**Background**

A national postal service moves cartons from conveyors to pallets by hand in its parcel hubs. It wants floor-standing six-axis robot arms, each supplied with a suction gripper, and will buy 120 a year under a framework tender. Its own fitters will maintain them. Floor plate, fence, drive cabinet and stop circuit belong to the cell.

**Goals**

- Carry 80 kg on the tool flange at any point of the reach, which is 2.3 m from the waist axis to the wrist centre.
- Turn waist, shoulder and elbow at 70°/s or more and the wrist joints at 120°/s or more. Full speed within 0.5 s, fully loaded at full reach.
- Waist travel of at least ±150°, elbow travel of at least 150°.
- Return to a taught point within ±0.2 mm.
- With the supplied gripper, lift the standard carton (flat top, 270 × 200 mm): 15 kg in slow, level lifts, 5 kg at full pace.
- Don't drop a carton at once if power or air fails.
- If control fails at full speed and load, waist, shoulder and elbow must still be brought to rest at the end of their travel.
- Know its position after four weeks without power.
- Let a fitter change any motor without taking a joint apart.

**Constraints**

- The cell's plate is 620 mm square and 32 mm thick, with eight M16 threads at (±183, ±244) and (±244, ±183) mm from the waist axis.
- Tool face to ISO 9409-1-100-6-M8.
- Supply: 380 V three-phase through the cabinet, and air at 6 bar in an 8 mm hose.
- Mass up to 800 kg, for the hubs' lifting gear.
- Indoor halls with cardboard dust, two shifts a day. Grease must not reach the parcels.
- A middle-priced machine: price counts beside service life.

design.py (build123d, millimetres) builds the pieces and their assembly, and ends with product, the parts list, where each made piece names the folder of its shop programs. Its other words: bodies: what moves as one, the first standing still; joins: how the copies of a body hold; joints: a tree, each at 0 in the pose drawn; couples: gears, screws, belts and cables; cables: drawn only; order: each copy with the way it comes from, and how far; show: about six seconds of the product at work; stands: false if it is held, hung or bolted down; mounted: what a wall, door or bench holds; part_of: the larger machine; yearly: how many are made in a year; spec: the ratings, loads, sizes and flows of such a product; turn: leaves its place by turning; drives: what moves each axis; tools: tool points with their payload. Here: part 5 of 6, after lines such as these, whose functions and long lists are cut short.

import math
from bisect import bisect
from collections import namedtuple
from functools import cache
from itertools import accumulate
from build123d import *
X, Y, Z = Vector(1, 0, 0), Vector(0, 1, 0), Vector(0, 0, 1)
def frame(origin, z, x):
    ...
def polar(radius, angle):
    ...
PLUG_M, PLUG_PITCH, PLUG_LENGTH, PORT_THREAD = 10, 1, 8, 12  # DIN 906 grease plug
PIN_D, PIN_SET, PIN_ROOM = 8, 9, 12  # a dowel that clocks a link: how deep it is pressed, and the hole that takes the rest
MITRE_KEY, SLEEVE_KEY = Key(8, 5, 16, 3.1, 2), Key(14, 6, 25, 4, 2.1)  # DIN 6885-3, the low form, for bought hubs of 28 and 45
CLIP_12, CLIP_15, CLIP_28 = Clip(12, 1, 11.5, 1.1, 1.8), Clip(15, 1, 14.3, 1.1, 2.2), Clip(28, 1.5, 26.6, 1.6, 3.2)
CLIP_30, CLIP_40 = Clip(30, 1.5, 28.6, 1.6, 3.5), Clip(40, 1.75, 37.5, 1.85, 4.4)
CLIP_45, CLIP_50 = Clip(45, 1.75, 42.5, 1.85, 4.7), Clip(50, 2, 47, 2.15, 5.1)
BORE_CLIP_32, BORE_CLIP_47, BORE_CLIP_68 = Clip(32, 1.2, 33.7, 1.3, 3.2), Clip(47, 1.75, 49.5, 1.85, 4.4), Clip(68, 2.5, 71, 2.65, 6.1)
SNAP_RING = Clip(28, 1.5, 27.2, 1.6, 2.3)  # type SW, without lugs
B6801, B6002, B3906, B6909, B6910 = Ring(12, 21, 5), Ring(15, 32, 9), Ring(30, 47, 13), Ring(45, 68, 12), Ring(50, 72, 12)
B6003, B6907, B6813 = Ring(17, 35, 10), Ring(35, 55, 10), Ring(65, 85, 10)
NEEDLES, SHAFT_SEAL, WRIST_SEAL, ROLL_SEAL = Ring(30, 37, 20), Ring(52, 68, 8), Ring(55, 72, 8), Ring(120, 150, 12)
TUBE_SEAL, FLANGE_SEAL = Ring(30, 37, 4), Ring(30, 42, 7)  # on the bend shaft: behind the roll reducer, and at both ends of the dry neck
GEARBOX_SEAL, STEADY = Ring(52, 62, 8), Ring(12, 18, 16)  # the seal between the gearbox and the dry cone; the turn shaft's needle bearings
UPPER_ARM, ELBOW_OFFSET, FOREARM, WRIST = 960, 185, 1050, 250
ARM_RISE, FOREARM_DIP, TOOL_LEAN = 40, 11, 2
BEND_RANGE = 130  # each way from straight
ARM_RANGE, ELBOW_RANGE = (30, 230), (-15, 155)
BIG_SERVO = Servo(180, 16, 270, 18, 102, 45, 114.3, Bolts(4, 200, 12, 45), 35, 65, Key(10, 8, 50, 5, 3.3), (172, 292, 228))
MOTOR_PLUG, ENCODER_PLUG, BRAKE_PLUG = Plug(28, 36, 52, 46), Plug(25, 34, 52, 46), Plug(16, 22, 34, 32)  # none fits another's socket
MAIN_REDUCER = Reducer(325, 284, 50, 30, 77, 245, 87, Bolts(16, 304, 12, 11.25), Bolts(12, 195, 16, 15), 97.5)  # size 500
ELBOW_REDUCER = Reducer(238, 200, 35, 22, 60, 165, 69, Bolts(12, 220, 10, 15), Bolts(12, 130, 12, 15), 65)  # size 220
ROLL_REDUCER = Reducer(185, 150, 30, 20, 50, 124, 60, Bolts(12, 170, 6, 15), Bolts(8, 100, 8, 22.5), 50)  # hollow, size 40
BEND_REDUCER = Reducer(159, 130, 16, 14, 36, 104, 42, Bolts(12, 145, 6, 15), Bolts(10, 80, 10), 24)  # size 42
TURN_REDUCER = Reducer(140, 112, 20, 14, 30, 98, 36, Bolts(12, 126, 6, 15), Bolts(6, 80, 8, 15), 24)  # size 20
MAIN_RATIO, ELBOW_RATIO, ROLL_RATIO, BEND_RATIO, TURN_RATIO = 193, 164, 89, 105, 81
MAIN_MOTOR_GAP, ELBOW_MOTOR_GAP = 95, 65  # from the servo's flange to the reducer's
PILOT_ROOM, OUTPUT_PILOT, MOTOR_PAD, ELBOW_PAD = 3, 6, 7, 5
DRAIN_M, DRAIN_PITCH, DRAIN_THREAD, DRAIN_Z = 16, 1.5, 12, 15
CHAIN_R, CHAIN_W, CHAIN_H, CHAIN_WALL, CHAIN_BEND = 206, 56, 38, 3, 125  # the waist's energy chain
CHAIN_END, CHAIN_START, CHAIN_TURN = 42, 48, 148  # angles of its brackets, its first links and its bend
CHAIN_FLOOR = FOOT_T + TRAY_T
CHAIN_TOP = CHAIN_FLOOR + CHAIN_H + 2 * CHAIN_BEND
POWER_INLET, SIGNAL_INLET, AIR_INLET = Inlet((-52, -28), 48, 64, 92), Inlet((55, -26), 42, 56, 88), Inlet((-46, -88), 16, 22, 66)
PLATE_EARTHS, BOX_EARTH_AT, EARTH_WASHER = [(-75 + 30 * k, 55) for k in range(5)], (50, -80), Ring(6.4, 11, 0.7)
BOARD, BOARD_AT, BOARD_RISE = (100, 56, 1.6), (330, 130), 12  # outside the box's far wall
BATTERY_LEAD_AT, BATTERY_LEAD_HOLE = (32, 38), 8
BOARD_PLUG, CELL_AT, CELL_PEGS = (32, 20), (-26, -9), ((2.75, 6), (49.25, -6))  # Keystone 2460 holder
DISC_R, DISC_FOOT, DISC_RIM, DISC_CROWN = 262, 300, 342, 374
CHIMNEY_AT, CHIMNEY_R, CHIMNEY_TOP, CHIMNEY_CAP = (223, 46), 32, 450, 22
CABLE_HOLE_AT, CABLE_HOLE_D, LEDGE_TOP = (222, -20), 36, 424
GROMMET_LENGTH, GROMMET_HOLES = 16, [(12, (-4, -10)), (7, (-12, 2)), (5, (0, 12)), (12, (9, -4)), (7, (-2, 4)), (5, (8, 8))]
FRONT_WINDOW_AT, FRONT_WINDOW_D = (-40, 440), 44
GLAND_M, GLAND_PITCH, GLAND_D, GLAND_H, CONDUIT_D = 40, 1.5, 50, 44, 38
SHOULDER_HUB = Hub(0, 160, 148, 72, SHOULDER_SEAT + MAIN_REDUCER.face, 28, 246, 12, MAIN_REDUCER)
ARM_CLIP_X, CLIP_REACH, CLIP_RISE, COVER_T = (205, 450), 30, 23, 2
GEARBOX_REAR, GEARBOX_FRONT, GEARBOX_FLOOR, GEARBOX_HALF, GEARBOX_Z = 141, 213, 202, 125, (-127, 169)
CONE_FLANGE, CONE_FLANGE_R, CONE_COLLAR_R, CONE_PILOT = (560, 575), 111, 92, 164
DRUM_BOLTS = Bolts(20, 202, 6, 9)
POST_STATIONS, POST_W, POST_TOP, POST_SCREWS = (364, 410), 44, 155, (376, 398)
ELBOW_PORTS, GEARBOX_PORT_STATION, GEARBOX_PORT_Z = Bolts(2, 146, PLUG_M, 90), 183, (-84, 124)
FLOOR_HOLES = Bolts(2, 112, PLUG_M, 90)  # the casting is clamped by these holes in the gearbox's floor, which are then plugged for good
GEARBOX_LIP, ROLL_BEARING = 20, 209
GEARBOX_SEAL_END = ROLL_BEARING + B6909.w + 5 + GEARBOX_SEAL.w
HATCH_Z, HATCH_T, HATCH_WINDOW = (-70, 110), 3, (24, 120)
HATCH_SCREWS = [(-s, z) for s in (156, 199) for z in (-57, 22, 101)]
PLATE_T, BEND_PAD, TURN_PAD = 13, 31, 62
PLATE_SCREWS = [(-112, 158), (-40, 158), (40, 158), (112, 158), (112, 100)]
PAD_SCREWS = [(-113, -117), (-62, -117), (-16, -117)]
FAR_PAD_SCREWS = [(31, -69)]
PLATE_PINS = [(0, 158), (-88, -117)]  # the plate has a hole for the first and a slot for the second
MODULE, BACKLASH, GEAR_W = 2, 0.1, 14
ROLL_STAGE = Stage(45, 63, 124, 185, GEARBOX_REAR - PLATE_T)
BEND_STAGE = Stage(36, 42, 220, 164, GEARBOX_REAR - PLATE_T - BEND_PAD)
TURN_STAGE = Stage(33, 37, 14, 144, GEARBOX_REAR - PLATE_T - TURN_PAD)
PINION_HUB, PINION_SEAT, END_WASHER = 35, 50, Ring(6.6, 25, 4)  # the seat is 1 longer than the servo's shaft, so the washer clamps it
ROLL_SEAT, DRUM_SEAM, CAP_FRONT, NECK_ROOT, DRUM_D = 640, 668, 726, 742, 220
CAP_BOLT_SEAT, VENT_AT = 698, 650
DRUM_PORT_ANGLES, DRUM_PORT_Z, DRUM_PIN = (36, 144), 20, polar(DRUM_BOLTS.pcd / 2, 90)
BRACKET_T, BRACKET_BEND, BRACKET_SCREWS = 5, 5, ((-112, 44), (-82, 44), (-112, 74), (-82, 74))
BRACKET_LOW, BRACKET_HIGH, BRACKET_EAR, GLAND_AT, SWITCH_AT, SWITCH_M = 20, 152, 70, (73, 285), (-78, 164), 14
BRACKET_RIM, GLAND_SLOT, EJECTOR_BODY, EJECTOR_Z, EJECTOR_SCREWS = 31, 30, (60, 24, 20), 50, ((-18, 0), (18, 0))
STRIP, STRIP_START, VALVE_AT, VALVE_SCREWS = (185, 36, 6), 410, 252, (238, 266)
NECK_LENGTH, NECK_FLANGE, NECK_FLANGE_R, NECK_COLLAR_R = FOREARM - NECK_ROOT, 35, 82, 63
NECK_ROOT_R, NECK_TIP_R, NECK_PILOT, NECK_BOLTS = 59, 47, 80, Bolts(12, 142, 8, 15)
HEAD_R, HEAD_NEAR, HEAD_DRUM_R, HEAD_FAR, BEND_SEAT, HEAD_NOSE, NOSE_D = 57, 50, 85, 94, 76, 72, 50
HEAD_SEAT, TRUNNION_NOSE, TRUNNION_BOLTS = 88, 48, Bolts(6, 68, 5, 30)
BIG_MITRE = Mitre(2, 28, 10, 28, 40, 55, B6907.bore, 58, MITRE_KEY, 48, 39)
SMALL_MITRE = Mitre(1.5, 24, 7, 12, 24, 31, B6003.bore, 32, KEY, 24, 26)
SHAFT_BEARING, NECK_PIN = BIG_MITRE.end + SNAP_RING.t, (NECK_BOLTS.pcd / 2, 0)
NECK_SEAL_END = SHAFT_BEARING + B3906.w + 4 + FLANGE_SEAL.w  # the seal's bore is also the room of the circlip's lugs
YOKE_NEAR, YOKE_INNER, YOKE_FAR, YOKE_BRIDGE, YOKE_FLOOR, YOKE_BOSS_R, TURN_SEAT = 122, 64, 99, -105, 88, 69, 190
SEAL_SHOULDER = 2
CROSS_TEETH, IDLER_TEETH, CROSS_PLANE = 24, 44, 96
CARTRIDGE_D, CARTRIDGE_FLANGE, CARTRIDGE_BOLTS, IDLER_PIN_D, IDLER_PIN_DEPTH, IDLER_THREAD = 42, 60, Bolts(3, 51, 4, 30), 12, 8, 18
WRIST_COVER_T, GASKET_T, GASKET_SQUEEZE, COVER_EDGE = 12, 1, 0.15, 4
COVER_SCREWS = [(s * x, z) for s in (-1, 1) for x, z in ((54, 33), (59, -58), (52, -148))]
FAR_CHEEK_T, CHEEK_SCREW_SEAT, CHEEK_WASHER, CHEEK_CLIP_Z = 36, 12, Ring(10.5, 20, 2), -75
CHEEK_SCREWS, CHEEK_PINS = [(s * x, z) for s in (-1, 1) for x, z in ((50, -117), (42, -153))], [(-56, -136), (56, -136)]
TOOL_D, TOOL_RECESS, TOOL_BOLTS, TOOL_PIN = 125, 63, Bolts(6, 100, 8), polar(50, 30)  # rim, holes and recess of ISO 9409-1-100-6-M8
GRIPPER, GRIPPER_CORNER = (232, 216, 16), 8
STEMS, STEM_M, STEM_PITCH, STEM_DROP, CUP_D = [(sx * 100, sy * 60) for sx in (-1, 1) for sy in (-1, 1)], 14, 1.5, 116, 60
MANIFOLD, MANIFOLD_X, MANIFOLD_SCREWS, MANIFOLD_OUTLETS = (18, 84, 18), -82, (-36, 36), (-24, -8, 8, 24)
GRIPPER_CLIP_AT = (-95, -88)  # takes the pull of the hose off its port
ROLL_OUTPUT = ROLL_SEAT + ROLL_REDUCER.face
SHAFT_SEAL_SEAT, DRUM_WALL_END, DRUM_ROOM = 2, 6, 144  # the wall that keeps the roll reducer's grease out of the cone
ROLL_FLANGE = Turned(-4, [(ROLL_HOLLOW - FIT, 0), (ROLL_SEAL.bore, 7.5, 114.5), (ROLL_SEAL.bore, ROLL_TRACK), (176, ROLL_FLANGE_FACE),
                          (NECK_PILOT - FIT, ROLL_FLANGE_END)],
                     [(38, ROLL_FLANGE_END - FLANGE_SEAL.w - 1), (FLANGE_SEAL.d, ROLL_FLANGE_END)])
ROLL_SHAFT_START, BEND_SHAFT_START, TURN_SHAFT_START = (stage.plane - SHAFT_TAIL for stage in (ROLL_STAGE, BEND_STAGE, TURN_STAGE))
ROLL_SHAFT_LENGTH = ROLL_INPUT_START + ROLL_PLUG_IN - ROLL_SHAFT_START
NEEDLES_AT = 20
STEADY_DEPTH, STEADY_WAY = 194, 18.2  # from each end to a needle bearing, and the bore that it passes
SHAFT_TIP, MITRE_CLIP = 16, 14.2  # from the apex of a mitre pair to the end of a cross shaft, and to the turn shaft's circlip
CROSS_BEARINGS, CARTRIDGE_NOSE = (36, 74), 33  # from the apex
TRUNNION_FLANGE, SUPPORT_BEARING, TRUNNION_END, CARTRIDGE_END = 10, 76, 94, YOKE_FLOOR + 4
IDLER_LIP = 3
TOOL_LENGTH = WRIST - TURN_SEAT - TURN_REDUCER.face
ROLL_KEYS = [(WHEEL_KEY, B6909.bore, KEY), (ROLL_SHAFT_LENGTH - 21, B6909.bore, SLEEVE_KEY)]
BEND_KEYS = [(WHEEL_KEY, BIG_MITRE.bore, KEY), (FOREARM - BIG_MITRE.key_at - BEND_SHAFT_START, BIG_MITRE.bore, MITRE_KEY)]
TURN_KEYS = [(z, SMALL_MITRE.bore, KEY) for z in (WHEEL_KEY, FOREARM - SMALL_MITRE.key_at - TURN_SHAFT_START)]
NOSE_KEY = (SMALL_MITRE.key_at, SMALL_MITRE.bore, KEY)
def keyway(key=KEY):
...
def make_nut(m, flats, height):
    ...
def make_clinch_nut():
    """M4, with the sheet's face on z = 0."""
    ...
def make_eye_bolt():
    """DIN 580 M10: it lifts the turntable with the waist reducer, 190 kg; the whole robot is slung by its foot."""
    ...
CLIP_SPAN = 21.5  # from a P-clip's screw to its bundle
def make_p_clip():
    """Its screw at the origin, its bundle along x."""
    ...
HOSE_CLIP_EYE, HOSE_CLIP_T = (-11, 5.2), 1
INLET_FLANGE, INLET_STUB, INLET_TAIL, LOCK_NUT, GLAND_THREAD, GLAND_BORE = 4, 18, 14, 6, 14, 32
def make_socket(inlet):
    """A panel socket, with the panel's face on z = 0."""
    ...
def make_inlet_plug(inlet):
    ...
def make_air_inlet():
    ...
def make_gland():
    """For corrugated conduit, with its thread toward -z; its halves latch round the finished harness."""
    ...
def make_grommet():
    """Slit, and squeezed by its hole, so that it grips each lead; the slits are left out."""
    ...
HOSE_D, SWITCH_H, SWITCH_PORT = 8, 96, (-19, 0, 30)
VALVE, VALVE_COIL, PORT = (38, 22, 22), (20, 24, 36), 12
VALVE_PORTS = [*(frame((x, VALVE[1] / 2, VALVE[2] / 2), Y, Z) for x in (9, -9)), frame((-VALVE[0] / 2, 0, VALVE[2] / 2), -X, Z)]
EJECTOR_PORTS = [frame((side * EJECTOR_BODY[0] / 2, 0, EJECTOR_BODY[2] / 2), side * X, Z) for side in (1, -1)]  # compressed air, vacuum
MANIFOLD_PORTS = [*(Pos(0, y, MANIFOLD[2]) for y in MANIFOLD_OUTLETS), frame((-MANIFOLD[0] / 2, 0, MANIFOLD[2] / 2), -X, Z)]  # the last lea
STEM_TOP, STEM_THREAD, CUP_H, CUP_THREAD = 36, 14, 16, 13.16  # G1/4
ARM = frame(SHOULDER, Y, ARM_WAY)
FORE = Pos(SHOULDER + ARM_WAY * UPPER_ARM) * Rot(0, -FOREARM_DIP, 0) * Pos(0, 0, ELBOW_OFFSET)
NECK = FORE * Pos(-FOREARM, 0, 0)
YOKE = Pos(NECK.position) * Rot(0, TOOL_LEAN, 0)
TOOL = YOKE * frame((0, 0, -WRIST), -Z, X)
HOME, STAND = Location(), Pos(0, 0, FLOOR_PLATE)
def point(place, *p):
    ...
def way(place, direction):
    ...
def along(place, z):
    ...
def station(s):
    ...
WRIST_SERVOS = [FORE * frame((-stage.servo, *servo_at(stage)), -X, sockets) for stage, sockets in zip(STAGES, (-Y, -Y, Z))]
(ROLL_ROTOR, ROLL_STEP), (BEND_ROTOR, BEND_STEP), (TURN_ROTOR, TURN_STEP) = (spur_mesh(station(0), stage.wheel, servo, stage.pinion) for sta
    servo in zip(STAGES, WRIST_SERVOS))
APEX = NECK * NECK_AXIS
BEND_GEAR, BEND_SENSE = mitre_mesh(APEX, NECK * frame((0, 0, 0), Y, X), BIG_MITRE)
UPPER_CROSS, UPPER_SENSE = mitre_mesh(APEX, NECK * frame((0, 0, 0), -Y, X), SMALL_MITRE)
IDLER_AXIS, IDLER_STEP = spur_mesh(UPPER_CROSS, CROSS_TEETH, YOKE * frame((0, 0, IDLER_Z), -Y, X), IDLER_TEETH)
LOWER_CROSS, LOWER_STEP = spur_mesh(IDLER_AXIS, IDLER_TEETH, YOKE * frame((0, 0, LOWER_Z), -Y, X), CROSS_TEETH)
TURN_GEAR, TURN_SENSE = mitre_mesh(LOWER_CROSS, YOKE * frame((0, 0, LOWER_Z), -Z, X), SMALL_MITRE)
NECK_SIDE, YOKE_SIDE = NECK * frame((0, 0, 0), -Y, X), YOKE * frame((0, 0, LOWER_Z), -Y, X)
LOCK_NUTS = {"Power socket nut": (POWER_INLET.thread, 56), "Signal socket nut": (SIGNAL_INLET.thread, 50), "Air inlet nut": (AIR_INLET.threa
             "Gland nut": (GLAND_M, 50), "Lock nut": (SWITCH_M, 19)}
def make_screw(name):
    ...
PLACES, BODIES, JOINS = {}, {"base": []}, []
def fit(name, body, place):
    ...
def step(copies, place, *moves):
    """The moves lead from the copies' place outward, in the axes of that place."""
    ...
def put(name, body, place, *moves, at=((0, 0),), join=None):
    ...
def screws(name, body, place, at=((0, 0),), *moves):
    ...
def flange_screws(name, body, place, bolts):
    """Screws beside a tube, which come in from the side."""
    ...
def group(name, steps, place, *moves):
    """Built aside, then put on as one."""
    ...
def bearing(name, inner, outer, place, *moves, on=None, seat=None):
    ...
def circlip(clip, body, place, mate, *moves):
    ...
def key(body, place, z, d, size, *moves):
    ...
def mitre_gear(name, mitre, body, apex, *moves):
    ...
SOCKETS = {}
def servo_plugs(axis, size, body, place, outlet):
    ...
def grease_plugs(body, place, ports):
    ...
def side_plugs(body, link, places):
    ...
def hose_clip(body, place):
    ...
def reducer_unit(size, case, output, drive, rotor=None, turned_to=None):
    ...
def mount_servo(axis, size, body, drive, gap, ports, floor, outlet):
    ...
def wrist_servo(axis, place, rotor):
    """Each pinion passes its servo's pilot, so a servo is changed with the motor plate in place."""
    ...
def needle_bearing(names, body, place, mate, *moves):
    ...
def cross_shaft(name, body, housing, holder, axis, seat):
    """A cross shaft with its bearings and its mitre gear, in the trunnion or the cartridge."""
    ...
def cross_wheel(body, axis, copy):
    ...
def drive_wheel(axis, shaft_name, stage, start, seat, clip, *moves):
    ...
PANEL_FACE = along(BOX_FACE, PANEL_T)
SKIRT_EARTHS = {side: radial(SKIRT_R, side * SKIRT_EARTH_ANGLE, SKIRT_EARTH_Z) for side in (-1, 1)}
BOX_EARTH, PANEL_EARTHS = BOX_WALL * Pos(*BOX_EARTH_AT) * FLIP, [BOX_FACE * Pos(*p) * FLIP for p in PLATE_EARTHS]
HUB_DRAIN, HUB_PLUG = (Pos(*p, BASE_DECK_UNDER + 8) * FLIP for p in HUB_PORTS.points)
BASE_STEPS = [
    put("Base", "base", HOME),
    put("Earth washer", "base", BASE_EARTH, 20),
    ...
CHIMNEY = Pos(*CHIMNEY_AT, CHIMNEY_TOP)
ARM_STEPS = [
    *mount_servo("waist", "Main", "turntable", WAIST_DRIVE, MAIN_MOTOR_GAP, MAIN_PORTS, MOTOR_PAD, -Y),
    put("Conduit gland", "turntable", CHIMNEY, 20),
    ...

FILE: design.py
# The faces of the drum, the roll flange, the neck, the motor plate, the hatch and the trunnion take flange sealant, which is not listed
ROLL_STEPS = [
    grease_plugs("forearm", station(GEARBOX_FLOOR) * FLIP, FLOOR_HOLES),
    *side_plugs("forearm", FORE, GEARBOX_PORTS),
    put("Gearbox seal", "forearm", station(GEARBOX_SEAL_END - GEARBOX_SEAL.w), -100, join=("press", "Elbow housing")),
    *group("roll joint", [
        put("Roll housing", "forearm", station(CONE_FLANGE[1])),
        put("Shaft seal", "forearm", station(CONE_FLANGE[1] + SHAFT_SEAL_SEAT) * FLIP, 20, join=("press", "Roll housing")),
        *side_plugs("forearm", station(CONE_FLANGE[1]), DRUM_PORTS),
        put("Plate dowel", "forearm", station(CONE_FLANGE[1] + PIN_SET) * Pos(*DRUM_PIN) * FLIP, 20, join=("press", "Roll housing")),
        *group("roll reducer", [
            *reducer_unit("Roll", "forearm", "neck", station(ROLL_SEAT), ("roll shaft", station(ROLL_SEAT))),
            *group("roll shaft", [put("Roll shaft", "roll shaft", station(ROLL_SHAFT_START)),
                                  needle_bearing(("Needle cup", "Needles"), "roll shaft", station(ROLL_SHAFT_START + NEEDLES_AT), "Roll shaft", -50),
                                  put("Tube seal", "roll shaft", station(ROLL_SHAFT_START + ROLL_SHAFT_LENGTH - 1) * FLIP, -20, join=("press", "Roll shaft")),
                                  key("roll shaft", station(ROLL_SHAFT_START), *ROLL_KEYS[1])], station(0), -50)], station(0), 500),
        *group("roll cap", [put("Roll cap", "forearm", station(DRUM_SEAM)),
                            put("Roll seal", "forearm", station(CAP_FRONT - ROLL_SEAL.w - 1), 20, join=("press", "Roll cap"))], station(0), 60),
        screws("Roll case screw", "forearm", station(CAP_BOLT_SEAT), ROLL_REDUCER.case_bolts.points, 100),
        put("Roll flange", "neck", station(ROLL_OUTPUT), 50),
        put("Flange seal", "neck", station(ROLL_OUTPUT + ROLL_FLANGE.inside[0][1]), 20, join=("press", "Roll flange")),
        put("Dowel", "neck", station(NECK_ROOT - PIN_SET), 20, at=[NECK_PIN], join=("press", "Roll flange")),
        screws("Roll output screw", "neck", station(NECK_ROOT - FLANGE_SEAT_DEPTH), ROLL_REDUCER.output_bolts.points, 60)], station(0), 420),
    *flange_screws("Drum screw", "forearm", station(CONE_FLANGE[0]) * FLIP, DRUM_BOLTS),
    bearing("6909", "roll shaft", "forearm", station(ROLL_BEARING), -90, on="Roll shaft"),
    circlip(BORE_CLIP_68, "forearm", station(ROLL_BEARING - BORE_CLIP_68.t), "Elbow housing", -80),
    put("Roll spacer", "roll shaft", station(GEARBOX_FLOOR), -80),
    *drive_wheel("roll", "Roll shaft", ROLL_STAGE, ROLL_SHAFT_START, ROLL_KEYS[0], CLIP_45, -22, (50, 0, 0)),
]
NECK_STEPS = [
    *group("neck", [
        put("Neck", "neck", NECK),
        put("Flange seal", "neck", along(APEX, NECK_SEAL_END - FLANGE_SEAL.w), -170, join=("press", "Neck")),
        *group("bend shaft", [put("Bend shaft", "bend shaft", station(BEND_SHAFT_START)),
                              *[needle_bearing(("Steady cup", "Steady needles"), "bend shaft", along(station(BEND_SHAFT_START) * end, -STEADY_DEPTH - STEADY.w),
                                               "Bend shaft", STEADY_DEPTH + 30) for end in BEND_SHAFT_ENDS],
                              circlip(CLIP_30, "bend shaft", station(FOREARM - SHAFT_BEARING - B3906.w - CLIP_30.t), "Bend shaft", 50),
                              bearing("3906", "bend shaft", "neck", along(APEX, SHAFT_BEARING), -50),
                              circlip(SNAP_RING, "bend shaft", along(APEX, BIG_MITRE.end), "Bend shaft", -40)], APEX, -1000),
        circlip(BORE_CLIP_47, "neck", along(APEX, SHAFT_BEARING - BORE_CLIP_47.t), "Neck", -140),
        key("bend shaft", station(BEND_SHAFT_START), *BEND_KEYS[1], (140, 0, 0)),
        *mitre_gear("Big mitre gear", BIG_MITRE, "bend shaft", APEX, -40, (0, -150, 0)),
        *group("turn shaft", [put("Turn shaft", "turn shaft", station(TURN_SHAFT_START)),
                              bearing("6801", "turn shaft", "bend shaft", station(FOREARM - SMALL_MITRE.end - B6801.w), 30, on="Turn shaft"),
                              key("turn shaft", APEX, *NOSE_KEY), *mitre_gear("Small mitre gear", SMALL_MITRE, "turn shaft", APEX, -30),
                              circlip(CLIP_12, "turn shaft", along(APEX, MITRE_CLIP - CLIP_12.t), "Turn shaft", -10)], APEX, -1000),
        put("Wave spring", "bend shaft", station(BEND_SHAFT_START + B6801.w), -40),
        bearing("6801", "turn shaft", "bend shaft", station(BEND_SHAFT_START), -30, on="Turn shaft"),
        *side_plugs("neck", NECK, HEAD_PORTS),
        put("Nose cap", "neck", NECK * NOSE_FACE, 20, join=("press", "Neck"))], station(0), 640),
    *flange_screws("Neck screw", "neck", station(NECK_ROOT + NECK_FLANGE), NECK_BOLTS),
    circlip(SNAP_RING, "bend shaft", station(BEND_STAGE.plane + GEAR_W), "Bend shaft", -80),
    *drive_wheel("bend", "Bend shaft", BEND_STAGE, BEND_SHAFT_START, BEND_KEYS[0], CLIP_28),
    *drive_wheel("turn", "Turn shaft", TURN_STAGE, TURN_SHAFT_START, TURN_KEYS[0], CLIP_12),
]
PLATE = FORE * GEARBOX_FACE
ELBOW_GLAND, SWITCH = FORE * Pos(*GLAND_AT, BRACKET_LOW) * FLIP, FORE * Pos(*SWITCH_AT, BRACKET_HIGH)
EJECTOR, VALVE_SEAT = FORE * EJECTOR_SEAT, FORE * Pos(-VALVE_AT, 0, POST_TOP + STRIP[2])
MOTOR_STEPS = [
    put("Plate dowel", "forearm", along(PLATE, -11), 20, at=PLATE_PINS, join=("press", "Elbow housing")),
    put("Motor plate", "forearm", PLATE, 60),
    screws("Plate screw", "forearm", along(PLATE, PLATE_T), PLATE_SCREWS),
    screws("Pad screw", "forearm", along(PLATE, PLATE_T + BEND_PAD), PAD_SCREWS + FAR_PAD_SCREWS),
    *[s for args in zip(("roll", "bend", "turn"), WRIST_SERVOS, (ROLL_ROTOR, BEND_ROTOR, TURN_ROTOR)) for s in wrist_servo(*args)],
    *mount_servo("elbow", "Elbow", "forearm", FORE * ELBOW_DRIVE, ELBOW_MOTOR_GAP, ELBOW_PORTS, ELBOW_PAD, way(FORE, X)),
    *[s for axis, place, outlet in zip(("roll", "bend", "turn"), WRIST_SERVOS, (-Z, -Z, Vector(polar(1, -60))))
      for s in servo_plugs(axis, "Wrist", "forearm", place, way(FORE, outlet))],
    put("Hatch cover", "forearm", FORE * HATCH_FACE, 20),
    screws("Hatch screw", "forearm", along(FORE * HATCH_FACE, HATCH_T), HATCH_SCREWS),
    *group("harness bracket", [put("Harness bracket", "forearm", FORE),
                               put("Conduit gland", "forearm", ELBOW_GLAND, 20), put("Gland nut", "forearm", along(ELBOW_GLAND, -BRACKET_T) * FLIP, 20),
                               put("Pressure switch", "forearm", SWITCH, 20), put("Lock nut", "forearm", along(SWITCH, -BRACKET_T) * FLIP, 20)], FORE,
                               (0, 120, 0)),
    screws("Bracket screw", "forearm", FORE * frame((0, GEARBOX_HALF + BRACKET_T, 0), Y, X), [(x, -z) for x, z in BRACKET_SCREWS]),
    put("Vacuum ejector", "forearm", EJECTOR, 80),
    screws("Ejector screw", "forearm", along(EJECTOR, EJECTOR_BODY[2]), EJECTOR_SCREWS),
    *group("valve", [put("Valve strip", "forearm", FORE * Pos(0, 0, POST_TOP)),
                     step([fit("Solenoid valve", "forearm", VALVE_SEAT), fit("Valve coil", "forearm", along(VALVE_SEAT, VALVE[2]))], VALVE_SEAT, 20),
                     screws("Valve screw", "forearm", FORE * Pos(0, 0, POST_TOP) * FLIP, [(-s, 0) for s in VALVE_SCREWS])], FORE, 40),
    screws("Strip screw", "forearm", FORE * Pos(0, 0, POST_TOP + STRIP[2]), [(-s, 0) for s in POST_SCREWS]),
]
BEND_FACE, TURN_FACE, FAR_FACE, NEAR_FACE = NECK * BEND_DRIVE, YOKE * TURN_DRIVE, YOKE * YOKE_FAR_FACE, YOKE * YOKE_FACE
WRIST_STEPS = [
    *group("bend reducer", [*reducer_unit("Bend", "neck", "yoke", BEND_FACE, ("bend input", along(BEND_GEAR, BEND_APEX)), YOKE * BEND_DRIVE),
                            key("bend input", BEND_GEAR, BIG_MITRE.key_at, BIG_MITRE.bore, MITRE_KEY),
                            *mitre_gear("Big mitre gear", BIG_MITRE, "bend input", BEND_GEAR, -40)], BEND_FACE, 90),
    screws("Wrist case screw", "neck", along(BEND_FACE, BEND_REDUCER.flange), BEND_REDUCER.case_bolts.points),
    *group("trunnion", cross_shaft("upper cross shaft", "upper cross shaft", "neck", "Trunnion", UPPER_CROSS, NECK_SIDE), NECK_SIDE, 50),
    screws("Trunnion screw", "neck", along(NECK_SIDE, HEAD_NEAR + TRUNNION_FLANGE - TRUNNION_SEAT), TRUNNION_BOLTS.points, 25),
    *group("yoke", [
        put("Yoke", "yoke", YOKE),
        put("Wrist seal", "yoke", along(NECK_SIDE, YOKE_INNER + SEAL_SHOULDER + WRIST_SEAL.w) * FLIP, -70, join=("press", "Yoke")),
        *side_plugs("yoke", YOKE, YOKE_PORTS),
        *group("turn reducer", [*reducer_unit("Turn", "yoke", "tool", TURN_FACE, ("turn input", along(TURN_GEAR, TURN_APEX))),
                                key("turn input", TURN_GEAR, *NOSE_KEY),
                                *mitre_gear("Small mitre gear", SMALL_MITRE, "turn input", TURN_GEAR, -30)], TURN_FACE, 60),
        screws("Wrist case screw", "yoke", along(TURN_FACE, TURN_REDUCER.flange), TURN_REDUCER.case_bolts.points),
        *group("cartridge", cross_shaft("lower cross shaft", "lower cross shaft", "yoke", "Cartridge", LOWER_CROSS, YOKE_SIDE), YOKE_SIDE, 120),
        screws("Cartridge screw", "yoke", along(YOKE_SIDE, CARTRIDGE_END), CARTRIDGE_BOLTS.points, 40),
        put("Idler pin", "yoke", along(IDLER_AXIS, YOKE_FLOOR), 60),
        screws("Idler screw", "yoke", along(IDLER_AXIS, YOKE_FLOOR + IDLER_PIN_TOP))], NECK_SIDE, 230),
    put("Dowel", "yoke", along(FAR_FACE, -11), 60, at=CHEEK_PINS, join=("press", "Yoke")),
    put("Far cheek", "yoke", FAR_FACE, 40),
    screws("Cheek screw", "yoke", along(FAR_FACE, FAR_CHEEK_T - CHEEK_SCREW_SEAT), CHEEK_SCREWS, 55),
    put("Cheek washer", "yoke", along(FAR_FACE, FAR_CHEEK_T - CHEEK_SEAT), 20, at=BEND_REDUCER.output_bolts.points),
    screws("Bend output screw", "yoke", along(FAR_FACE, FAR_CHEEK_T - CHEEK_SEAT + CHEEK_WASHER.w), BEND_REDUCER.output_bolts.points, 45),
    bearing("6910", "neck", "yoke", along(NECK_SIDE, SUPPORT_BEARING), 60, on="Trunnion"),
    circlip(CLIP_50, "neck", along(NECK_SIDE, SUPPORT_BEARING + B6910.w), "Trunnion", 50),
    *cross_wheel("upper cross shaft", UPPER_CROSS, "Cross shaft-1"),
    *cross_wheel("lower cross shaft", LOWER_CROSS, "Cross shaft-2"),
    *group("idler", [put("Idler", "idler", along(IDLER_AXIS, CROSS_PLANE)),
                     bearing("6002", "yoke", "idler", along(IDLER_AXIS, CROSS_PLANE + IDLER_LIP), 20, seat="Idler"),
                     circlip(BORE_CLIP_32, "idler", along(IDLER_AXIS, CROSS_PLANE + IDLER_LIP + B6002.w), "Idler", 20)], IDLER_AXIS, 40),
    circlip(CLIP_15, "yoke", along(IDLER_AXIS, CROSS_PLANE + IDLER_LIP + B6002.w), "Idler pin", 30),
    put("Wrist gasket", "yoke", NEAR_FACE, 10),
    put("Wrist cover", "yoke", along(NEAR_FACE, GASKET_T - GASKET_SQUEEZE), 20),
    screws("Cover screw", "yoke", along(NEAR_FACE, GASKET_T - GASKET_SQUEEZE + WRIST_COVER_T - COVER_SEAT), COVER_SCREWS, 25),
    put("Tool flange", "tool", along(TOOL, -TOOL_LENGTH), 20),
    screws("Tool flange screw", "tool", along(TOOL, -TOOL_SEAT), TURN_REDUCER.output_bolts.points, 45),
]
MANIFOLD_SEAT = TOOL * Pos(MANIFOLD_X, 0, 0) * FLIP
HOSE_CLIPS = {"forearm": station(CONE_FLANGE[1]) * DRUM_CLIP, "neck": NECK * NECK_CLIP * Rot(0, 0, 180), "yoke": FAR_FACE * CHEEK_CLIP,
              "tool": TOOL * Pos(*GRIPPER_CLIP_AT) * FLIP * Rot(0, 0, 180)}
# The 80 kg are the flange's rating. The four cups hold 380 N and take single cartons up to 270 long, which the guide rods centre under them.
# With a factor of two that is 19 kg in a slow, level lift, and 6.5 kg tilted or at the robot's full acceleration.
GRIPPER_STEPS = [
    put("Dowel", "tool", along(TOOL, -9), 20, at=[TOOL_PIN], join=("press", "Tool flange")),
    *group("gripper", [
        put("Gripper plate", "tool", TOOL),
        put("Cup holder", "tool", TOOL, 70, at=STEMS),
        put("Lock nut", "tool", TOOL * FLIP, 50, at=STEMS),
        put("Suction cup", "tool", along(TOOL, STEM_DROP - CUP_H), 12, at=STEMS),
        put("Vacuum manifold", "tool", MANIFOLD_SEAT, 20),
        screws("Ejector screw", "tool", along(MANIFOLD_SEAT, MANIFOLD[2]), [(0, y) for y in MANIFOLD_SCREWS]),
        *[s for k, place in enumerate(GUIDE_PLACES) for s in group(f"guide {k + 1}",
            [put("Guide rod", "tool", TOOL * place), put("Guide nut", "tool", TOOL * place, -25)], TOOL * place, 20)]], TOOL, 30),
    screws("Gripper screw", "tool", along(TOOL, GRIPPER[2]), TOOL_BOLTS.points),
    *[s for body, place in HOSE_CLIPS.items() for s in hose_clip(body, place)],
]


# ================================================================ cables and hoses
ORANGE, GREEN, BLUE, JET, EARTH = "#f2661b plastic", "#2fb45a plastic", "#1b86e0 plastic", "black rubber", "#b9c92a plastic"
MAIN_LEADS, SMALL_LEADS = ((12, ORANGE), (7, GREEN), (5, JET)), ((9, ORANGE), (6, GREEN))
GRIP = TOOL * FLIP


def via(body, place, *points):
    """Points of a cable on one body; six numbers give a point and the way through it."""
    return [[body, point(STAND * place, p[:3]), *([way(place, Vector(p[3:]).normalized())] if p[3:] else [])] for p in points]


def into(body, place, depth=5):
    return via(body, place, (0, 0, -depth, 0, 0, -1))


def out_of(body, place, depth=5):
    return via(body, place, (0, 0, -depth, 0, 0, 1))


def cable(d, finish, *runs):
    return {"d": d, "finish": finish, "through": [p for run in runs for p in run]}


def inlet_back(inlet, u=0, v=0):
    return PANEL_FACE * Pos(inlet.at[0] + u, inlet.at[1] + v, 4 - INLET_TAIL) * FLIP


# In the base all leads run as one bundle, from the box through the skirt's window to the energy chain
BUNDLE = [Pos(325, 0, 112) * Rot(0, 0, 160) * Rot(0, 16, 0), Pos(246, 44, 82) * Rot(0, 0, 143) * Rot(0, 18, 0)]
# Each lead's radius and height in the chain, and its place in the bundle.
LANES = [(CHAIN_R + out, lift, spot) for out, lift, spot in ((-10, -6, (6, -13)), (-21, -11, (14, -9)), (-21, -4, (17, -3)),
                                                            (-10, 7, (-6, -13)), (-21, 11, (-14, -9)), (-21, 4, (-17, -3)))]
HARNESS_LANE = (CHAIN_R + 11, 0, (0, 6))


def chain_way(radius, lift):
    """Along the energy chain in its trough. The bend travels 86 degrees each way, and each run is 100 long."""
    middle, bend = (CHAIN_FLOOR + CHAIN_TOP) / 2, CHAIN_BEND - lift
    run = [CHAIN_START + (CHAIN_TURN - CHAIN_START) * k / 4 for k in range(5)]

    def at(angle, sense):
        return (*polar(radius, angle), middle - sense * bend, *polar(sense, angle + 90), 0)

    turn = [(*polar(radius, CHAIN_TURN + math.degrees(math.asin(out / radius))), middle + up) for out, up in (polar(bend, a) for a in range(-60, 90, 30))]
    return via("base", HOME, *[at(a, 1) for a in run], *turn) + via("turntable", HOME, *[at(a, -1) for a in run[::-1]])


def waist_loop(radius, lift, in_bundle, hole_at):
    """From the box through the energy chain, and up through the turntable."""
    leaves = CHAIN_END - 12
    return ([p for place in BUNDLE for p in via("base", place, (0, *in_bundle, 1, 0, 0))] + chain_way(radius, lift)
            + via("turntable", HOME, (*polar(radius, leaves), CHAIN_TOP - CHAIN_H / 2 - lift, *polar(1, leaves - 90), 0), (*hole_at, DISC_RIM + 4, 0, 0, 1)))


def base_lead(k, inlet, offset):
    hole_at = tuple(a + b for a, b in zip(CABLE_HOLE_AT, GROMMET_HOLES[k][1]))
    return out_of("base", inlet_back(inlet, *offset), 0) + waist_loop(*LANES[k], hole_at) + via("turntable", HOME, (*hole_at, LEDGE_TOP, 0, 0, 1))


def to_shoulder(lane, rise, *loop):
    """Round the waist servo and out through the window between the webs; the loop is short enough to pass over the zero block as the waist turns."""
    y, z = FRONT_WINDOW_AT[0] + lane, FRONT_WINDOW_AT[1] + rise
    return via("turntable", HOME, (170, -85 + lane, 478 + rise), (90, -128 + lane, 470 + rise), (-20, -130 + lane, z), (-100, -104 + lane, z),
               (-160, y, z, -1, 0, 0), (-255, y - 25, z - 45), *loop)


def from_gland(spot, lane, high=102):
    """Out of the elbow's gland, over the turn servo and into the gap between the near servos."""
    x, y = GLAND_AT[0] + spot[0], GLAND_AT[1] + spot[1]
    return via("forearm", FORE, (x, y, 10, 0, 0, 1), (x, y, 42, 0, 0, 1), (x, y - 60, high + spot[1], 0, -1, 0), (lane, 105, high, 0, -1, 0),
               (lane, 36, high, 0, -1, 0), (lane, -2, 54, 0, 0, -1), (lane, -38, 20, 0, -1, 0))


def elbow_lead(lead, axis, k, spot, lane, *loop):
    return cable(*lead, from_gland(spot, lane), via("forearm", FORE, *loop), into("forearm", SOCKETS[axis][k]))


def cup_hose(port, stem, *loop):
    return cable(HOSE_D, BLUE, out_of("tool", along(MANIFOLD_SEAT * MANIFOLD_PORTS[port], PORT)), via("tool", GRIP, *loop), into("tool", GRIP * Pos(*stem, STEM_TOP)))


def through_clip(body):
    return via(body, HOSE_CLIPS[body], *[(x, *HOSE_CLIP_EYE, 1, 0, 0) for x in (-6, 6)])


def earth_lead(stud, end, *way_there):
    """From a stud of the connector plate to another earth point."""
    return cable(4, EARTH, via("base", PANEL_EARTHS[stud], (0, 6, 3, 0, 0.5, 1)), via("base", HOME, *way_there), via("base", end, (6, 0, 3, -0.5, 0, -1)))


SPIRAL_AT, SPIRAL_R, SPIRAL_PITCH, SPIRAL_TURNS = (-20, 168, -104), 25, 9, 8  # behind the far cheek
SPIRAL = [(*polar(SPIRAL_R, 60 * k), -SPIRAL_PITCH * k / 6, *polar(math.tau * SPIRAL_R, 60 * k + 90), -SPIRAL_PITCH) for k in range(6 * SPIRAL_TURNS + 3)]
CUP_HOSE_TOP = STEM_TOP + 3 * HOSE_D  # the hoses pass 9 under the cheeks as the gripper turns
CLIP_Y, CLIP_Z = CLIP_REACH - CLIP_SPAN, SHOULDER_HUB.far + CLIP_RISE
# Supply, all from the cabinet, where each drive guards its servo against overload, and the stop circuit opens the contactors and lets the brakes close:
#   380 V, three phases from one drive for each servo; orange, power socket. Waist and shoulder take 20 A (38 A peak) on 4 mm2,
#   the elbow 9 A (19 A peak) and each wrist servo 4 A (8 A peak) on 1.5 mm2.
#   24 V 6 A for the six brakes, each from its drive's brake relay: black leads to waist, shoulder and elbow, cores of the orange leads to the wrist; power socket.
#   5 V 0.2 A from each drive to its encoder, with the data pair and 3.6 V from the battery board; green, signal socket.
#   24 V 0.3 A for the solenoid valve (output 1) and the pressure switch (input 1); thin black leads, signal socket.
#   Earth: power socket to a stud of its own on the plate; from four more studs a lead each to the base, the box and both skirts;
#   and a core in each orange lead to its servo, and so to the turntable and the forearm.
#   Air at 6 bar, from a hose that the cell plugs in: air inlet to ejector. Vacuum: cups, manifold, valve, non-return valve, ejector.
#   The valve is powered to let go, so the grip outlasts the 24 V; the non-return valve keeps it if the air fails, until the carton's pores have used it up.
#   The switch reads the cups' side of the valve. At -0.4 bar one open cup lets in 105 l/min, more than the ejector draws, so it makes only when
#   all four are sealed, and opens when they are vented. The robot lifts only while it is made, and sets the carton down when it isn't.
CABLES = [
    cable(24, ORANGE, out_of("base", PANEL_FACE * Pos(*POWER_INLET.at, POWER_INLET.length), 10),
          via("base", HOME, (570, -56, 78), (607, -78, 6), (650, -170, -19, 0.3, -1, 0))),
    cable(16, GREEN, out_of("base", PANEL_FACE * Pos(*SIGNAL_INLET.at, SIGNAL_INLET.length), 10),
          via("base", HOME, (536, 55, 114), (584, 45, 77), (631, 18, 12), (690, -90, -23, 0.3, -1, 0))),
    cable(19, JET, via("base", PANEL_FACE * Pos(*SIGNAL_INLET.at, SIGNAL_INLET.length), (0, 0, -10, 0, 0, 1), (0, -9, 30))),  # its sleeve
    cable(6, JET, out_of("base", PANEL_FACE * Pos(POWER_INLET.at[0] - 8, POWER_INLET.at[1] - 6, POWER_INLET.length), 10),
          via("base", HOME, (584, -74, 76), (634, -90, 0), (672, -168, -28, 0.3, -1, 0))),  # the brakes' 24 V
    cable(4, EARTH, out_of("base", inlet_back(POWER_INLET, -6, 12), 0), via("base", BOX_FACE, (-66, 20, -42)),
          via("base", PANEL_EARTHS[0], (0, 6, 3, 0, -0.5, -1))),
    earth_lead(1, BASE_EARTH, (330, -66, 160), (250, -64, 84)),
    earth_lead(2, SKIRT_EARTHS[-1], (330, -45, 205)),
    earth_lead(3, SKIRT_EARTHS[1], (330, 45, 205)),
    earth_lead(4, BOX_EARTH, (380, 85, 195)),
    cable(3, "red plastic", out_of("base", inlet_back(SIGNAL_INLET, 0, 12), 0),
          via("base", BATTERY_FACE, (*BATTERY_LEAD_AT, -30, 0, 0, 1), (*BATTERY_LEAD_AT, 20, 0, 0, 1), (*BOARD_PLUG, 20, 0, 0, -1),
              (*BOARD_PLUG, BOARD_RISE, 0, 0, -1))),
    cable(HOSE_D, "white plastic", out_of("base", along(HUB_DRAIN, 6 + PORT)), via("base", HOME, (20, 20, 80)),
          via("base", DRAIN, (0, 0, -DRAIN_DEPTH - 10, 0, 0, 1), (0, 0, 5 - DRAIN_THREAD, 0, 0, 1))),  # the waist's spent grease
    cable(CHAIN_H, "black plastic", chain_way(CHAIN_R, 0)),
    # to the waist and the shoulder
    cable(*MAIN_LEADS[0], base_lead(0, POWER_INLET, (0, -12)), via("turntable", HOME, (172, -88, 484), (112, -150, 500), (112, -135, 572)),
          into("turntable", SOCKETS["waist"][0])),
    cable(*MAIN_LEADS[1], base_lead(1, SIGNAL_INLET, (-10, 0)), via("turntable", HOME, (170, -62, 470), (98, -130, 470), (80, -150, 560), (122, -110, 680)),
          into("turntable", SOCKETS["waist"][1])),
    cable(*MAIN_LEADS[2], base_lead(2, POWER_INLET, (-12, 0)), via("turntable", HOME, (226, -30, 520), (205, -70, 620), (170, -72, 655)),
          into("turntable", SOCKETS["waist"][2])),
    cable(*MAIN_LEADS[0], base_lead(3, POWER_INLET, (13, 0)), to_shoulder(-6, -6, (-305, -130, 370), (-245, -235, 375), (-205, -247, 430)),
          into("turntable", SOCKETS["shoulder"][0])),
    cable(*MAIN_LEADS[1], base_lead(4, SIGNAL_INLET, (0, -10)), to_shoulder(8, 4, (-305, -135, 380), (-200, -270, 385), (-190, -345, 430)),
          into("turntable", SOCKETS["shoulder"][1])),
    cable(*MAIN_LEADS[2], base_lead(5, POWER_INLET, (6, 12)), to_shoulder(-4, 8, (-320, -135, 385), (-260, -240, 390), (-205, -290, 455)),
          into("turntable", SOCKETS["shoulder"][2])),
    # the arm's harness, with the leads of the elbow and wrist servos, the valve's wires and the air hose: sleeved in the base, in a conduit from there on
    *[cable(d, finish, out_of("base", inlet_back(inlet), 0), via("base", BUNDLE[0], (8, u, v, 1, 0, 0)))
      for inlet, d, finish, u, v in zip(INLETS, (14, 10, HOSE_D), (ORANGE, GREEN, BLUE), (5, -7, -1), (9, 9, -2))],
    cable(28, JET, waist_loop(*HARNESS_LANE, CHIMNEY_AT), via("turntable", CHIMNEY, (0, 0, 14, 0, 0, 1))),

    cable(CONDUIT_D, "black plastic", via("turntable", CHIMNEY, (0, 0, 18, 0, 0, 1), (0, 0, 50, 0, 0, 1)),
          via("turntable", HOME, (211, 130, 562, -0.25, 1, 0), (135, 285, 450, -0.6, 0.5, -0.5), (-130, 345, 390, -1, 0, 0)),
          via("upper arm", ARM, (-130, 120, 345, -0.2, -1, 0), (30, CLIP_Y, 305, 1, 0, -0.3), (ARM_CLIP_X[0] - 10, CLIP_Y, CLIP_Z, 1, 0, 0),
              (ARM_CLIP_X[0] + 10, CLIP_Y, CLIP_Z, 1, 0, 0), (ARM_CLIP_X[1] - 10, CLIP_Y, CLIP_Z, 1, 0, 0), (ARM_CLIP_X[1] + 10, CLIP_Y, CLIP_Z, 1, 0, 0)),
          # a free loop of 860 beside the upper arm, which bends no tighter than 120 over the elbow's range
          via("upper arm", ARM, (566, 18, 285), (660, 46, 326), (752, 81, 372)),
          via("forearm", FORE, (-43, 402, -337), (53, 400, -290), (113, 360, -212), (104, 306, -123), (*GLAND_AT, -24, 0, 0, 1), (*GLAND_AT, 2, 0, 0, 1))),
    # to the elbow and the wrist
    elbow_lead(SMALL_LEADS[0], "roll", 0, (-9, -3), 44, (5, -95, 20), (-42, -140, -10), (-56, -158, -62), (-56, -196, -40)),
    elbow_lead(SMALL_LEADS[1], "roll", 1, (0, -10), 72, (66, -118, 12), (58, -140, -45), (54, -178, -40)),
    elbow_lead(SMALL_LEADS[0], "bend", 0, (-6, 7), 54, (15, -95, 20), (-50, -142, -10), (-62, -165, -100), (-48, -175, -140)),
    elbow_lead(SMALL_LEADS[1], "bend", 1, (6, -8), 79, (62, -120, 14), (46, -160, -40), (48, -175, -105), (66, -175, -128)),
    elbow_lead(SMALL_LEADS[0], "turn", 0, (9, 3), 88, (92, -80, 22), (122, -100, 70), (100, -55, 128)),
    elbow_lead(SMALL_LEADS[1], "turn", 1, (10, -4), 96, (110, -85, 22), (140, -95, 70), (156, -35, 122)),
    elbow_lead(SMALL_LEADS[0], "elbow", 0, (3, 9), 63, (20, -85, 20), (-50, -124, 5), (-68, -128, -70), (-68, -120, -114), (-78, -85, -150), (-80, -55, -215),
               (0, -35, -268), (110, -45, -272), (125, -90, -302)),
    elbow_lead(SMALL_LEADS[1], "elbow", 1, (0, 0), 36, (-20, -75, 20), (-66, -122, 5), (-78, -124, -70), (-78, -119, -110), (-82, -72, -145), (-82, -40, -218),
               (0, -22, -272), (105, -70, -325), (112, -160, -322)),
    elbow_lead((4, JET), "elbow", 2, (-4, -7), 28, (-24, -70, 20), (-72, -116, 5), (-84, -120, -70), (-84, -115, -110), (-86, -66, -145), (-86, -32, -220),
               (0, -14, -274), (90, -70, -340), (85, -135, -300)),
    cable(3, "red plastic", via("forearm", FORE, (GLAND_AT[0] - 2, GLAND_AT[1] + 3, 10, 0, 0, 1), (64, 240, 110), (-20, 150, 186), (-150, 70, 190)),
          via("forearm", VALVE_SEAT, (VALVE_COIL[0] / 2, 0, 50, -1, 0, 0))),
    cable(3, JET, via("forearm", FORE, (GLAND_AT[0] + 3, GLAND_AT[1] + 2, 10, 0, 0, 1), (56, 240, 120), (-30, 175, 195), (-48, 162, 244)),
          into("forearm", along(SWITCH, SWITCH_H), 0)),
    # air and vacuum
    cable(HOSE_D, BLUE, via("forearm", FORE, (GLAND_AT[0] - 8, GLAND_AT[1] + 2, 10, 0, 0, 1), (68, 262, 72), (82, 195, 70), (74, 152, 56)),
          into("forearm", along(EJECTOR * EJECTOR_PORTS[0], PORT))),
    cable(HOSE_D, BLUE, out_of("forearm", along(EJECTOR * EJECTOR_PORTS[1], PORT)), via("forearm", FORE, (-120, 146, 62), (-215, 140, 120), (-243, 85, 162)),
          into("forearm", along(VALVE_SEAT * VALVE_PORTS[0], PORT))),  # behind the gearbox
    cable(HOSE_D, BLUE, out_of("forearm", SWITCH * Pos(SWITCH_PORT)), via("forearm", FORE, (-140, 145, 252), (-230, 90, 200)),
          into("forearm", along(VALVE_SEAT * VALVE_PORTS[1], PORT))),
    # A clip on each link gives each axis its own slack: the loop under the forearm is 0.9 m for the 0.6 that the roll needs, the bow beside the neck
    # 0.42 m for the bend's 0.38, and the spiral 1.6 m for the 1.1 that a whole turn of the gripper either way winds on.
    cable(HOSE_D, BLUE, out_of("forearm", along(VALVE_SEAT * VALVE_PORTS[2], PORT)), via("forearm", FORE, (-400, 0, 172), (-540, 36, 118)), through_clip("forearm"),
          via("forearm", FORE, (-622, 72, 96), (-575, 112, 62), (-470, 130, 20), (-375, 135, -60), (-368, 132, -140), (-436, 130, -193),
              (-505, 130, -125), (-610, 135, -20), (-700, 122, -8)),
          through_clip("neck"), via("neck", NECK, (190, 160, 10), (60, 215, 10)), through_clip("yoke"), via("yoke", YOKE * Pos(SPIRAL_AT), *SPIRAL),
          via("tool", GRIP, (-48, 135, 36)), through_clip("tool"), via("tool", GRIP, (-152, 80, 7), (-156, 24, 9)),
          into("tool", along(MANIFOLD_SEAT * MANIFOLD_PORTS[4], PORT))),
    cup_hose(1, STEMS[0], (-91, -34, CUP_HOSE_TOP, -1, -3, 0)),
    cup_hose(2, STEMS[1], (-91, 34, CUP_HOSE_TOP, -1, 3, 0)),
    cup_hose(0, STEMS[2], (-68, -54, CUP_HOSE_TOP - 6, 3, -4, 1), (10, -84, CUP_HOSE_TOP, 1, 0, 0), (76, -69, CUP_HOSE_TOP, 3, 1, 0)),
    cup_hose(3, STEMS[3], (-68, 54, CUP_HOSE_TOP - 6, 3, 4, 1), (10, 84, CUP_HOSE_TOP, 1, 0, 0), (76, 69, CUP_HOSE_TOP, 3, -1, 0)),
]


# ================================================================ the mechanism
def hinge(name, on, moves, place, span=None):
    return {"name": name, "type": "hinge", "on": on, "moves": moves, "at": (STAND * place).position, "axis": way(place, Z), **({"range": span} if span else {})}


def reduced(follows, drive, ratio, size, copy=1):
    return {"follows": follows, "drive": drive, "ratio": ratio, "between": [f"{size} reducer input-{copy}", f"{size} reducer output-{copy}"], "unit": True}


def geared(follows, drive, ratio, *between):
    return {"follows": follows, "drive": drive, "ratio": ratio, "between": list(between)}


BENT = 90 - FOREARM_DIP - TOOL_LEAN
# The shoulder's last 20 degrees need a pedestal under the base.
# The ranges are the controller's limits. Within two degrees beyond them the waist's dog meets its slider, the arm's flanks the shoulder's buffers,
# and the arm's lugs the elbow's. Each buffer takes its axis from full speed with the payload at full reach: 1440, 1800 and 560 J.
# All zero notches line up with the upper arm upright, the forearm level and the wrist straight.
JOINTS = [
    hinge("waist", "base", "turntable", WAIST_DRIVE * FLIP, [-170, 170]),
    hinge("shoulder", "turntable", "upper arm", SHOULDER_DRIVE * FLIP, [end - ARM_RISE for end in ARM_RANGE]),
    hinge("elbow", "upper arm", "forearm", FORE * ELBOW_DRIVE, list(ELBOW_RANGE)),
    hinge("roll", "forearm", "neck", station(ROLL_SEAT), [-180, 180]),
    hinge("bend", "neck", "yoke", BEND_FACE, [BENT - BEND_RANGE, BENT + BEND_RANGE]),
    hinge("turn", "yoke", "tool", TURN_FACE, [-360, 360]),
    hinge("waist rotor", "turntable", "waist rotor", along(WAIST_DRIVE, -MAIN_MOTOR_GAP)),
    hinge("shoulder rotor", "turntable", "shoulder rotor", along(SHOULDER_DRIVE, -MAIN_MOTOR_GAP)),
    hinge("elbow rotor", "forearm", "elbow rotor", along(FORE * ELBOW_DRIVE, -ELBOW_MOTOR_GAP)),
    hinge("roll shaft", "forearm", "roll shaft", station(ROLL_BEARING)),
    hinge("roll rotor", "forearm", "roll rotor", ROLL_ROTOR),
    hinge("bend input", "neck", "bend input", along(BEND_GEAR, BEND_APEX)),
    hinge("bend shaft", "forearm", "bend shaft", along(APEX, SHAFT_BEARING)),
    hinge("bend rotor", "forearm", "bend rotor", BEND_ROTOR),
    hinge("turn input", "yoke", "turn input", along(TURN_GEAR, TURN_APEX)),
    hinge("lower cross shaft", "yoke", "lower cross shaft", along(LOWER_CROSS, CROSS_BEARINGS[0])),
    hinge("idler", "yoke", "idler", along(IDLER_AXIS, CROSS_PLANE)),
    hinge("upper cross shaft", "yoke", "upper cross shaft", along(UPPER_CROSS, CROSS_BEARINGS[0])),
    hinge("turn shaft", "forearm", "turn shaft", along(APEX, SMALL_MITRE.end)),
    hinge("turn rotor", "forearm", "turn rotor", TURN_ROTOR),
]
# The wrist's shafts run through the joints before them: the bend shaft follows the sum of roll and bend, the turn shaft the sum of all three.
COUPLES = [
    reduced("waist rotor", "waist", MAIN_RATIO, "Main"),
    reduced("shoulder rotor", "shoulder", -MAIN_RATIO, "Main", 2),
    reduced("elbow rotor", "elbow", -ELBOW_RATIO, "Elbow"),
    reduced("roll shaft", "roll", ROLL_RATIO, "Roll"),
    geared("roll rotor", "roll shaft", ROLL_STEP, "Roll pinion-1", "Roll wheel-1"),
    reduced("bend input", "bend", BEND_RATIO, "Bend"),
    geared("bend shaft", "bend input", BEND_SENSE, "Big mitre gear-1", "Big mitre gear-2"),
    geared("bend rotor", "bend shaft", -BEND_STEP, "Bend pinion-1", "Bend wheel-1"),
    reduced("turn input", "turn", TURN_RATIO, "Turn"),
    geared("lower cross shaft", "turn input", TURN_SENSE, "Small mitre gear-4", "Small mitre gear-3"),
    geared("idler", "lower cross shaft", 1 / LOWER_STEP, "Idler-1", "Cross wheel-2"),
    geared("upper cross shaft", "idler", 1 / IDLER_STEP, "Cross wheel-1", "Idler-1"),
    geared("turn shaft", "upper cross shaft", UPPER_SENSE, "Small mitre gear-1", "Small mitre gear-2"),
    geared("turn rotor", "turn shaft", -TURN_STEP, "Turn pinion-1", "Turn wheel-1"),
]


def drive(joint, size, copy, rated, peak, speed, **more):
    return {"joint": joint, "by": [f"{size} stator-{copy}", f"{size} rotor-{copy}"], "rated": rated, "peak": peak, "speed": speed, "brake": True, **more}


def copies(name, shape):
    return [place * shape for place in PLACES[name]]


if __name__ == "__main__":
    assembly = Compound(children=[
        *copies("Base", make_base()),  # Base
        *copies("Conduit clip", make_p_clip()),  # Conduit clip
        *copies("Clip screw", make_screw("Clip screw")),  # Clip screw
        *copies("Earth washer", ring(*EARTH_WASHER)),  # Earth washer
        *copies("Earth screw", make_screw("Earth screw")),  # Earth screw
        *copies("Turntable", make_turntable()),  # Turntable
        *copies("Eye bolt", make_eye_bolt()),  # Eye bolt
        *copies("Main reducer case", make_reducer_case(MAIN_REDUCER)),  # Main reducer case
        *copies("Main reducer output", make_reducer_output(MAIN_REDUCER)),  # Main reducer output
        *copies("Main case O-ring", make_o_ring(cord_bore(MAIN_REDUCER.pilot))),  # Main case O-ring
        *copies("Main output O-ring", make_o_ring(face_cord_bore(MAIN_REDUCER))),  # Main output O-ring
        *copies("Main case screw", make_screw("Main case screw")),  # Main case screw
        *copies("Main output screw", make_screw("Main output screw")),  # Main output screw
        *copies("Grease plug", make_set_screw(PLUG_M, PLUG_LENGTH)),  # Grease plug
        *copies("Near skirt", make_near_skirt()),  # Near skirt
        *copies("Clinch nut", make_clinch_nut()),  # Clinch nut
        *copies("Far skirt", make_far_skirt()),  # Far skirt
        *copies("Skirt screw", make_screw("Skirt screw")),  # Skirt screw
        *copies("Connector box", make_connector_box()),  # Connector box
        *copies("Zero block", make_zero_block()),  # Zero block
        *copies("Zero block screw", make_screw("Zero block screw")),  # Zero block screw
        *copies("Box screw", make_screw("Box screw")),  # Box screw
        *copies("Connector plate", make_connector_plate()),  # Connector plate
        *copies("Board standoff", ring(3, STANDOFF_D, BOARD_RISE)),  # Board standoff
        *copies("Battery board", make_battery_board()),  # Battery board
        *copies("Board screw", make_screw("Board screw")),  # Board screw
        *copies("Earth stud", make_dowel(EARTH_M, 20)),  # Earth stud
        *copies("Earth nut", make_nut(6, *NUTS[6])),  # Earth nut
        *copies("Power socket", make_socket(POWER_INLET)),  # Power socket
        *copies("Power socket nut", make_nut(*LOCK_NUTS["Power socket nut"], LOCK_NUT)),  # Power socket nut
        *copies("Signal socket", make_socket(SIGNAL_INLET)),  # Signal socket
        *copies("Signal socket nut", make_nut(*LOCK_NUTS["Signal socket nut"], LOCK_NUT)),  # Signal socket nut
        *copies("Air inlet", make_air_inlet()),  # Air inlet
        *copies("Air inlet nut", make_nut(*LOCK_NUTS["Air inlet nut"], LOCK_NUT)),  # Air inlet nut
        *copies("Panel screw", make_screw("Panel screw")),  # Panel screw
        *copies("Power plug", make_inlet_plug(POWER_INLET)),  # Power plug
        *copies("Signal plug", make_inlet_plug(SIGNAL_INLET)),  # Signal plug
        *copies("Foot bolt", make_screw("Foot bolt")),  # Foot bolt
        *copies("Main servo", make_servo_frame(BIG_SERVO)),  # Main servo
        *copies("Main stator", make_servo_stator(BIG_SERVO)),  # Main stator
        *copies("Main brake", make_servo_brake(BIG_SERVO)),  # Main brake
        *copies("Main encoder", make_servo_encoder(BIG_SERVO)),  # Main encoder
        *copies("Main rotor", make_servo_rotor(BIG_SERVO)),  # Main rotor
        *copies("Main servo O-ring", make_o_ring(cord_bore(BIG_SERVO.pilot))),  # Main servo O-ring
        *copies("Main servo key", keyway(BIG_SERVO.key)),  # Main servo key
        *copies("Main reducer input", make_input_gear(MAIN_INPUT, BIG_SERVO)),  # Main reducer input
        *copies("Main input screw", make_screw("Main input screw")),  # Main input screw
        *copies("Main servo screw", make_screw("Main servo screw")),  # Main servo screw
        *copies("Motor plug", make_plug(MOTOR_PLUG)),  # Motor plug
        *copies("Brake plug", make_plug(BRAKE_PLUG)),  # Brake plug
        *copies("Conduit gland", make_gland()),  # Conduit gland
        *copies("Cable grommet", make_grommet()),  # Cable grommet
        *copies("Upper arm", make_upper_arm()),  # Upper arm
        *copies("Shoulder cover", make_shoulder_cover()),  # Shoulder cover
        *copies("Hub cover screw", make_screw("Hub cover screw")),  # Hub cover screw
        *copies("Elbow housing", make_elbow_housing()),  # Elbow housing
        *copies("Elbow reducer case", make_reducer_case(ELBOW_REDUCER)),  # Elbow reducer case
        *copies("Elbow reducer output", make_reducer_output(ELBOW_REDUCER)),  # Elbow reducer output
        *copies("Elbow case O-ring", make_o_ring(cord_bore(ELBOW_REDUCER.pilot))),  # Elbow case O-ring
        *copies("Elbow output O-ring", make_o_ring(face_cord_bore(ELBOW_REDUCER))),  # Elbow output O-ring
        *copies("Elbow case screw", make_screw("Elbow case screw")),  # Elbow case screw
        *copies("Elbow output screw", make_screw("Elbow output screw")),  # Elbow output screw
        *copies("Elbow cover", make_elbow_cover()),  # Elbow cover
        *copies("Roll housing", make_roll_housing()),  # Roll housing
        *copies("Shaft seal", make_lip_seal(SHAFT_SEAL)),  # Shaft seal
        *copies("Roll reducer case", make_reducer_case(ROLL_REDUCER)),  # Roll reducer case
        *copies("Roll reducer output", make_reducer_output(ROLL_REDUCER)),  # Roll reducer output
        *copies("Roll reducer input", make_roll_input()),  # Roll reducer input
        *copies("Roll case O-ring", make_o_ring(cord_bore(ROLL_REDUCER.pilot))),  # Roll case O-ring
        *copies("Roll shaft", make_roll_shaft()),  # Roll shaft
        *copies("Needle cup", make_needle_cup(NEEDLES)),  # Needle cup
        *copies("Needles", make_needles(NEEDLES)),  # Needles
        *copies("Key", keyway()),  # Key
        *copies("End washer", ring(*END_WASHER)),  # End washer
        *copies("Pinion screw", make_screw("Pinion screw")),  # Pinion screw
        *copies("Roll cap", make_roll_cap()),  # Roll cap
        *copies("Roll seal", make_lip_seal(ROLL_SEAL)),  # Roll seal
        *copies("Roll case screw", make_screw("Roll case screw")),  # Roll case screw
        *copies("Roll flange", make_roll_flange()),  # Roll flange
        *copies("Roll output screw", make_screw("Roll output screw")),  # Roll output screw
        *copies("Drum screw", make_screw("Drum screw")),  # Drum screw
        *copies("Inner ring 6909", make_inner_ring(B6909)),  # Inner ring 6909
        *copies("Outer ring 6909", make_outer_ring(B6909)),  # Outer ring 6909
        *copies("Roll spacer", make_roll_spacer()),  # Roll spacer
        *copies("Roll wheel", make_roll_wheel()),  # Roll wheel
        *copies("Circlip 45", make_circlip(CLIP_45)),  # Circlip 45
        *copies("Neck", make_neck()),  # Neck
        *copies("Inner ring 3906", make_inner_ring(B3906)),  # Inner ring 3906
        *copies("Outer ring 3906", make_outer_ring(B3906)),  # Outer ring 3906
        *copies("Circlip 47", make_circlip(BORE_CLIP_47)),  # Circlip 47
        *copies("Bend shaft", make_bend_shaft()),  # Bend shaft
        *copies("Steady cup", make_needle_cup(STEADY)),  # Steady cup
        *copies("Steady needles", make_needles(STEADY)),  # Steady needles
        *copies("Snap ring", make_circlip(SNAP_RING)),  # Snap ring
        *copies("Circlip 68", make_circlip(BORE_CLIP_68)),  # Circlip 68
        *copies("Gearbox seal", make_lip_seal(GEARBOX_SEAL)),  # Gearbox seal
        *copies("Wave spring", make_wave_spring()),  # Wave spring
        *copies("Tube seal", make_lip_seal(TUBE_SEAL)),  # Tube seal
        *copies("Flange seal", make_lip_seal(FLANGE_SEAL)),  # Flange seal
        *copies("Mitre key", keyway(MITRE_KEY)),  # Mitre key
        *copies("Sleeve key", keyway(SLEEVE_KEY)),  # Sleeve key
        *copies("Roll input inner ring", make_inner_ring(B6813)),  # Roll input inner ring
        *copies("Roll input outer ring", make_outer_ring(B6813)),  # Roll input outer ring
        *copies("Bend input inner ring", make_inner_ring(B6907)),  # Bend input inner ring
        *copies("Bend input outer ring", make_outer_ring(B6907)),  # Bend input outer ring
        *copies("Turn input inner ring", make_inner_ring(B6003)),  # Turn input inner ring
        *copies("Turn input outer ring", make_outer_ring(B6003)),  # Turn input outer ring
        *copies("Circlip 30", make_circlip(CLIP_30)),  # Circlip 30
        *copies("Big mitre gear", make_mitre(BIG_MITRE)),  # Big mitre gear
        *copies("Mitre set screw", make_screw("Mitre set screw")),  # Mitre set screw
        *copies("Turn shaft", make_turn_shaft()),  # Turn shaft
        *copies("Inner ring 6801", make_inner_ring(B6801)),  # Inner ring 6801
        *copies("Outer ring 6801", make_outer_ring(B6801)),  # Outer ring 6801
        *copies("Small mitre gear", make_mitre(SMALL_MITRE)),  # Small mitre gear
        *copies("Nose cap", make_nose_cap()),  # Nose cap
        *copies("Neck screw", make_screw("Neck screw")),  # Neck screw
        *copies("Bend wheel", make_bend_wheel()),  # Bend wheel
        *copies("Circlip 28", make_circlip(CLIP_28)),  # Circlip 28
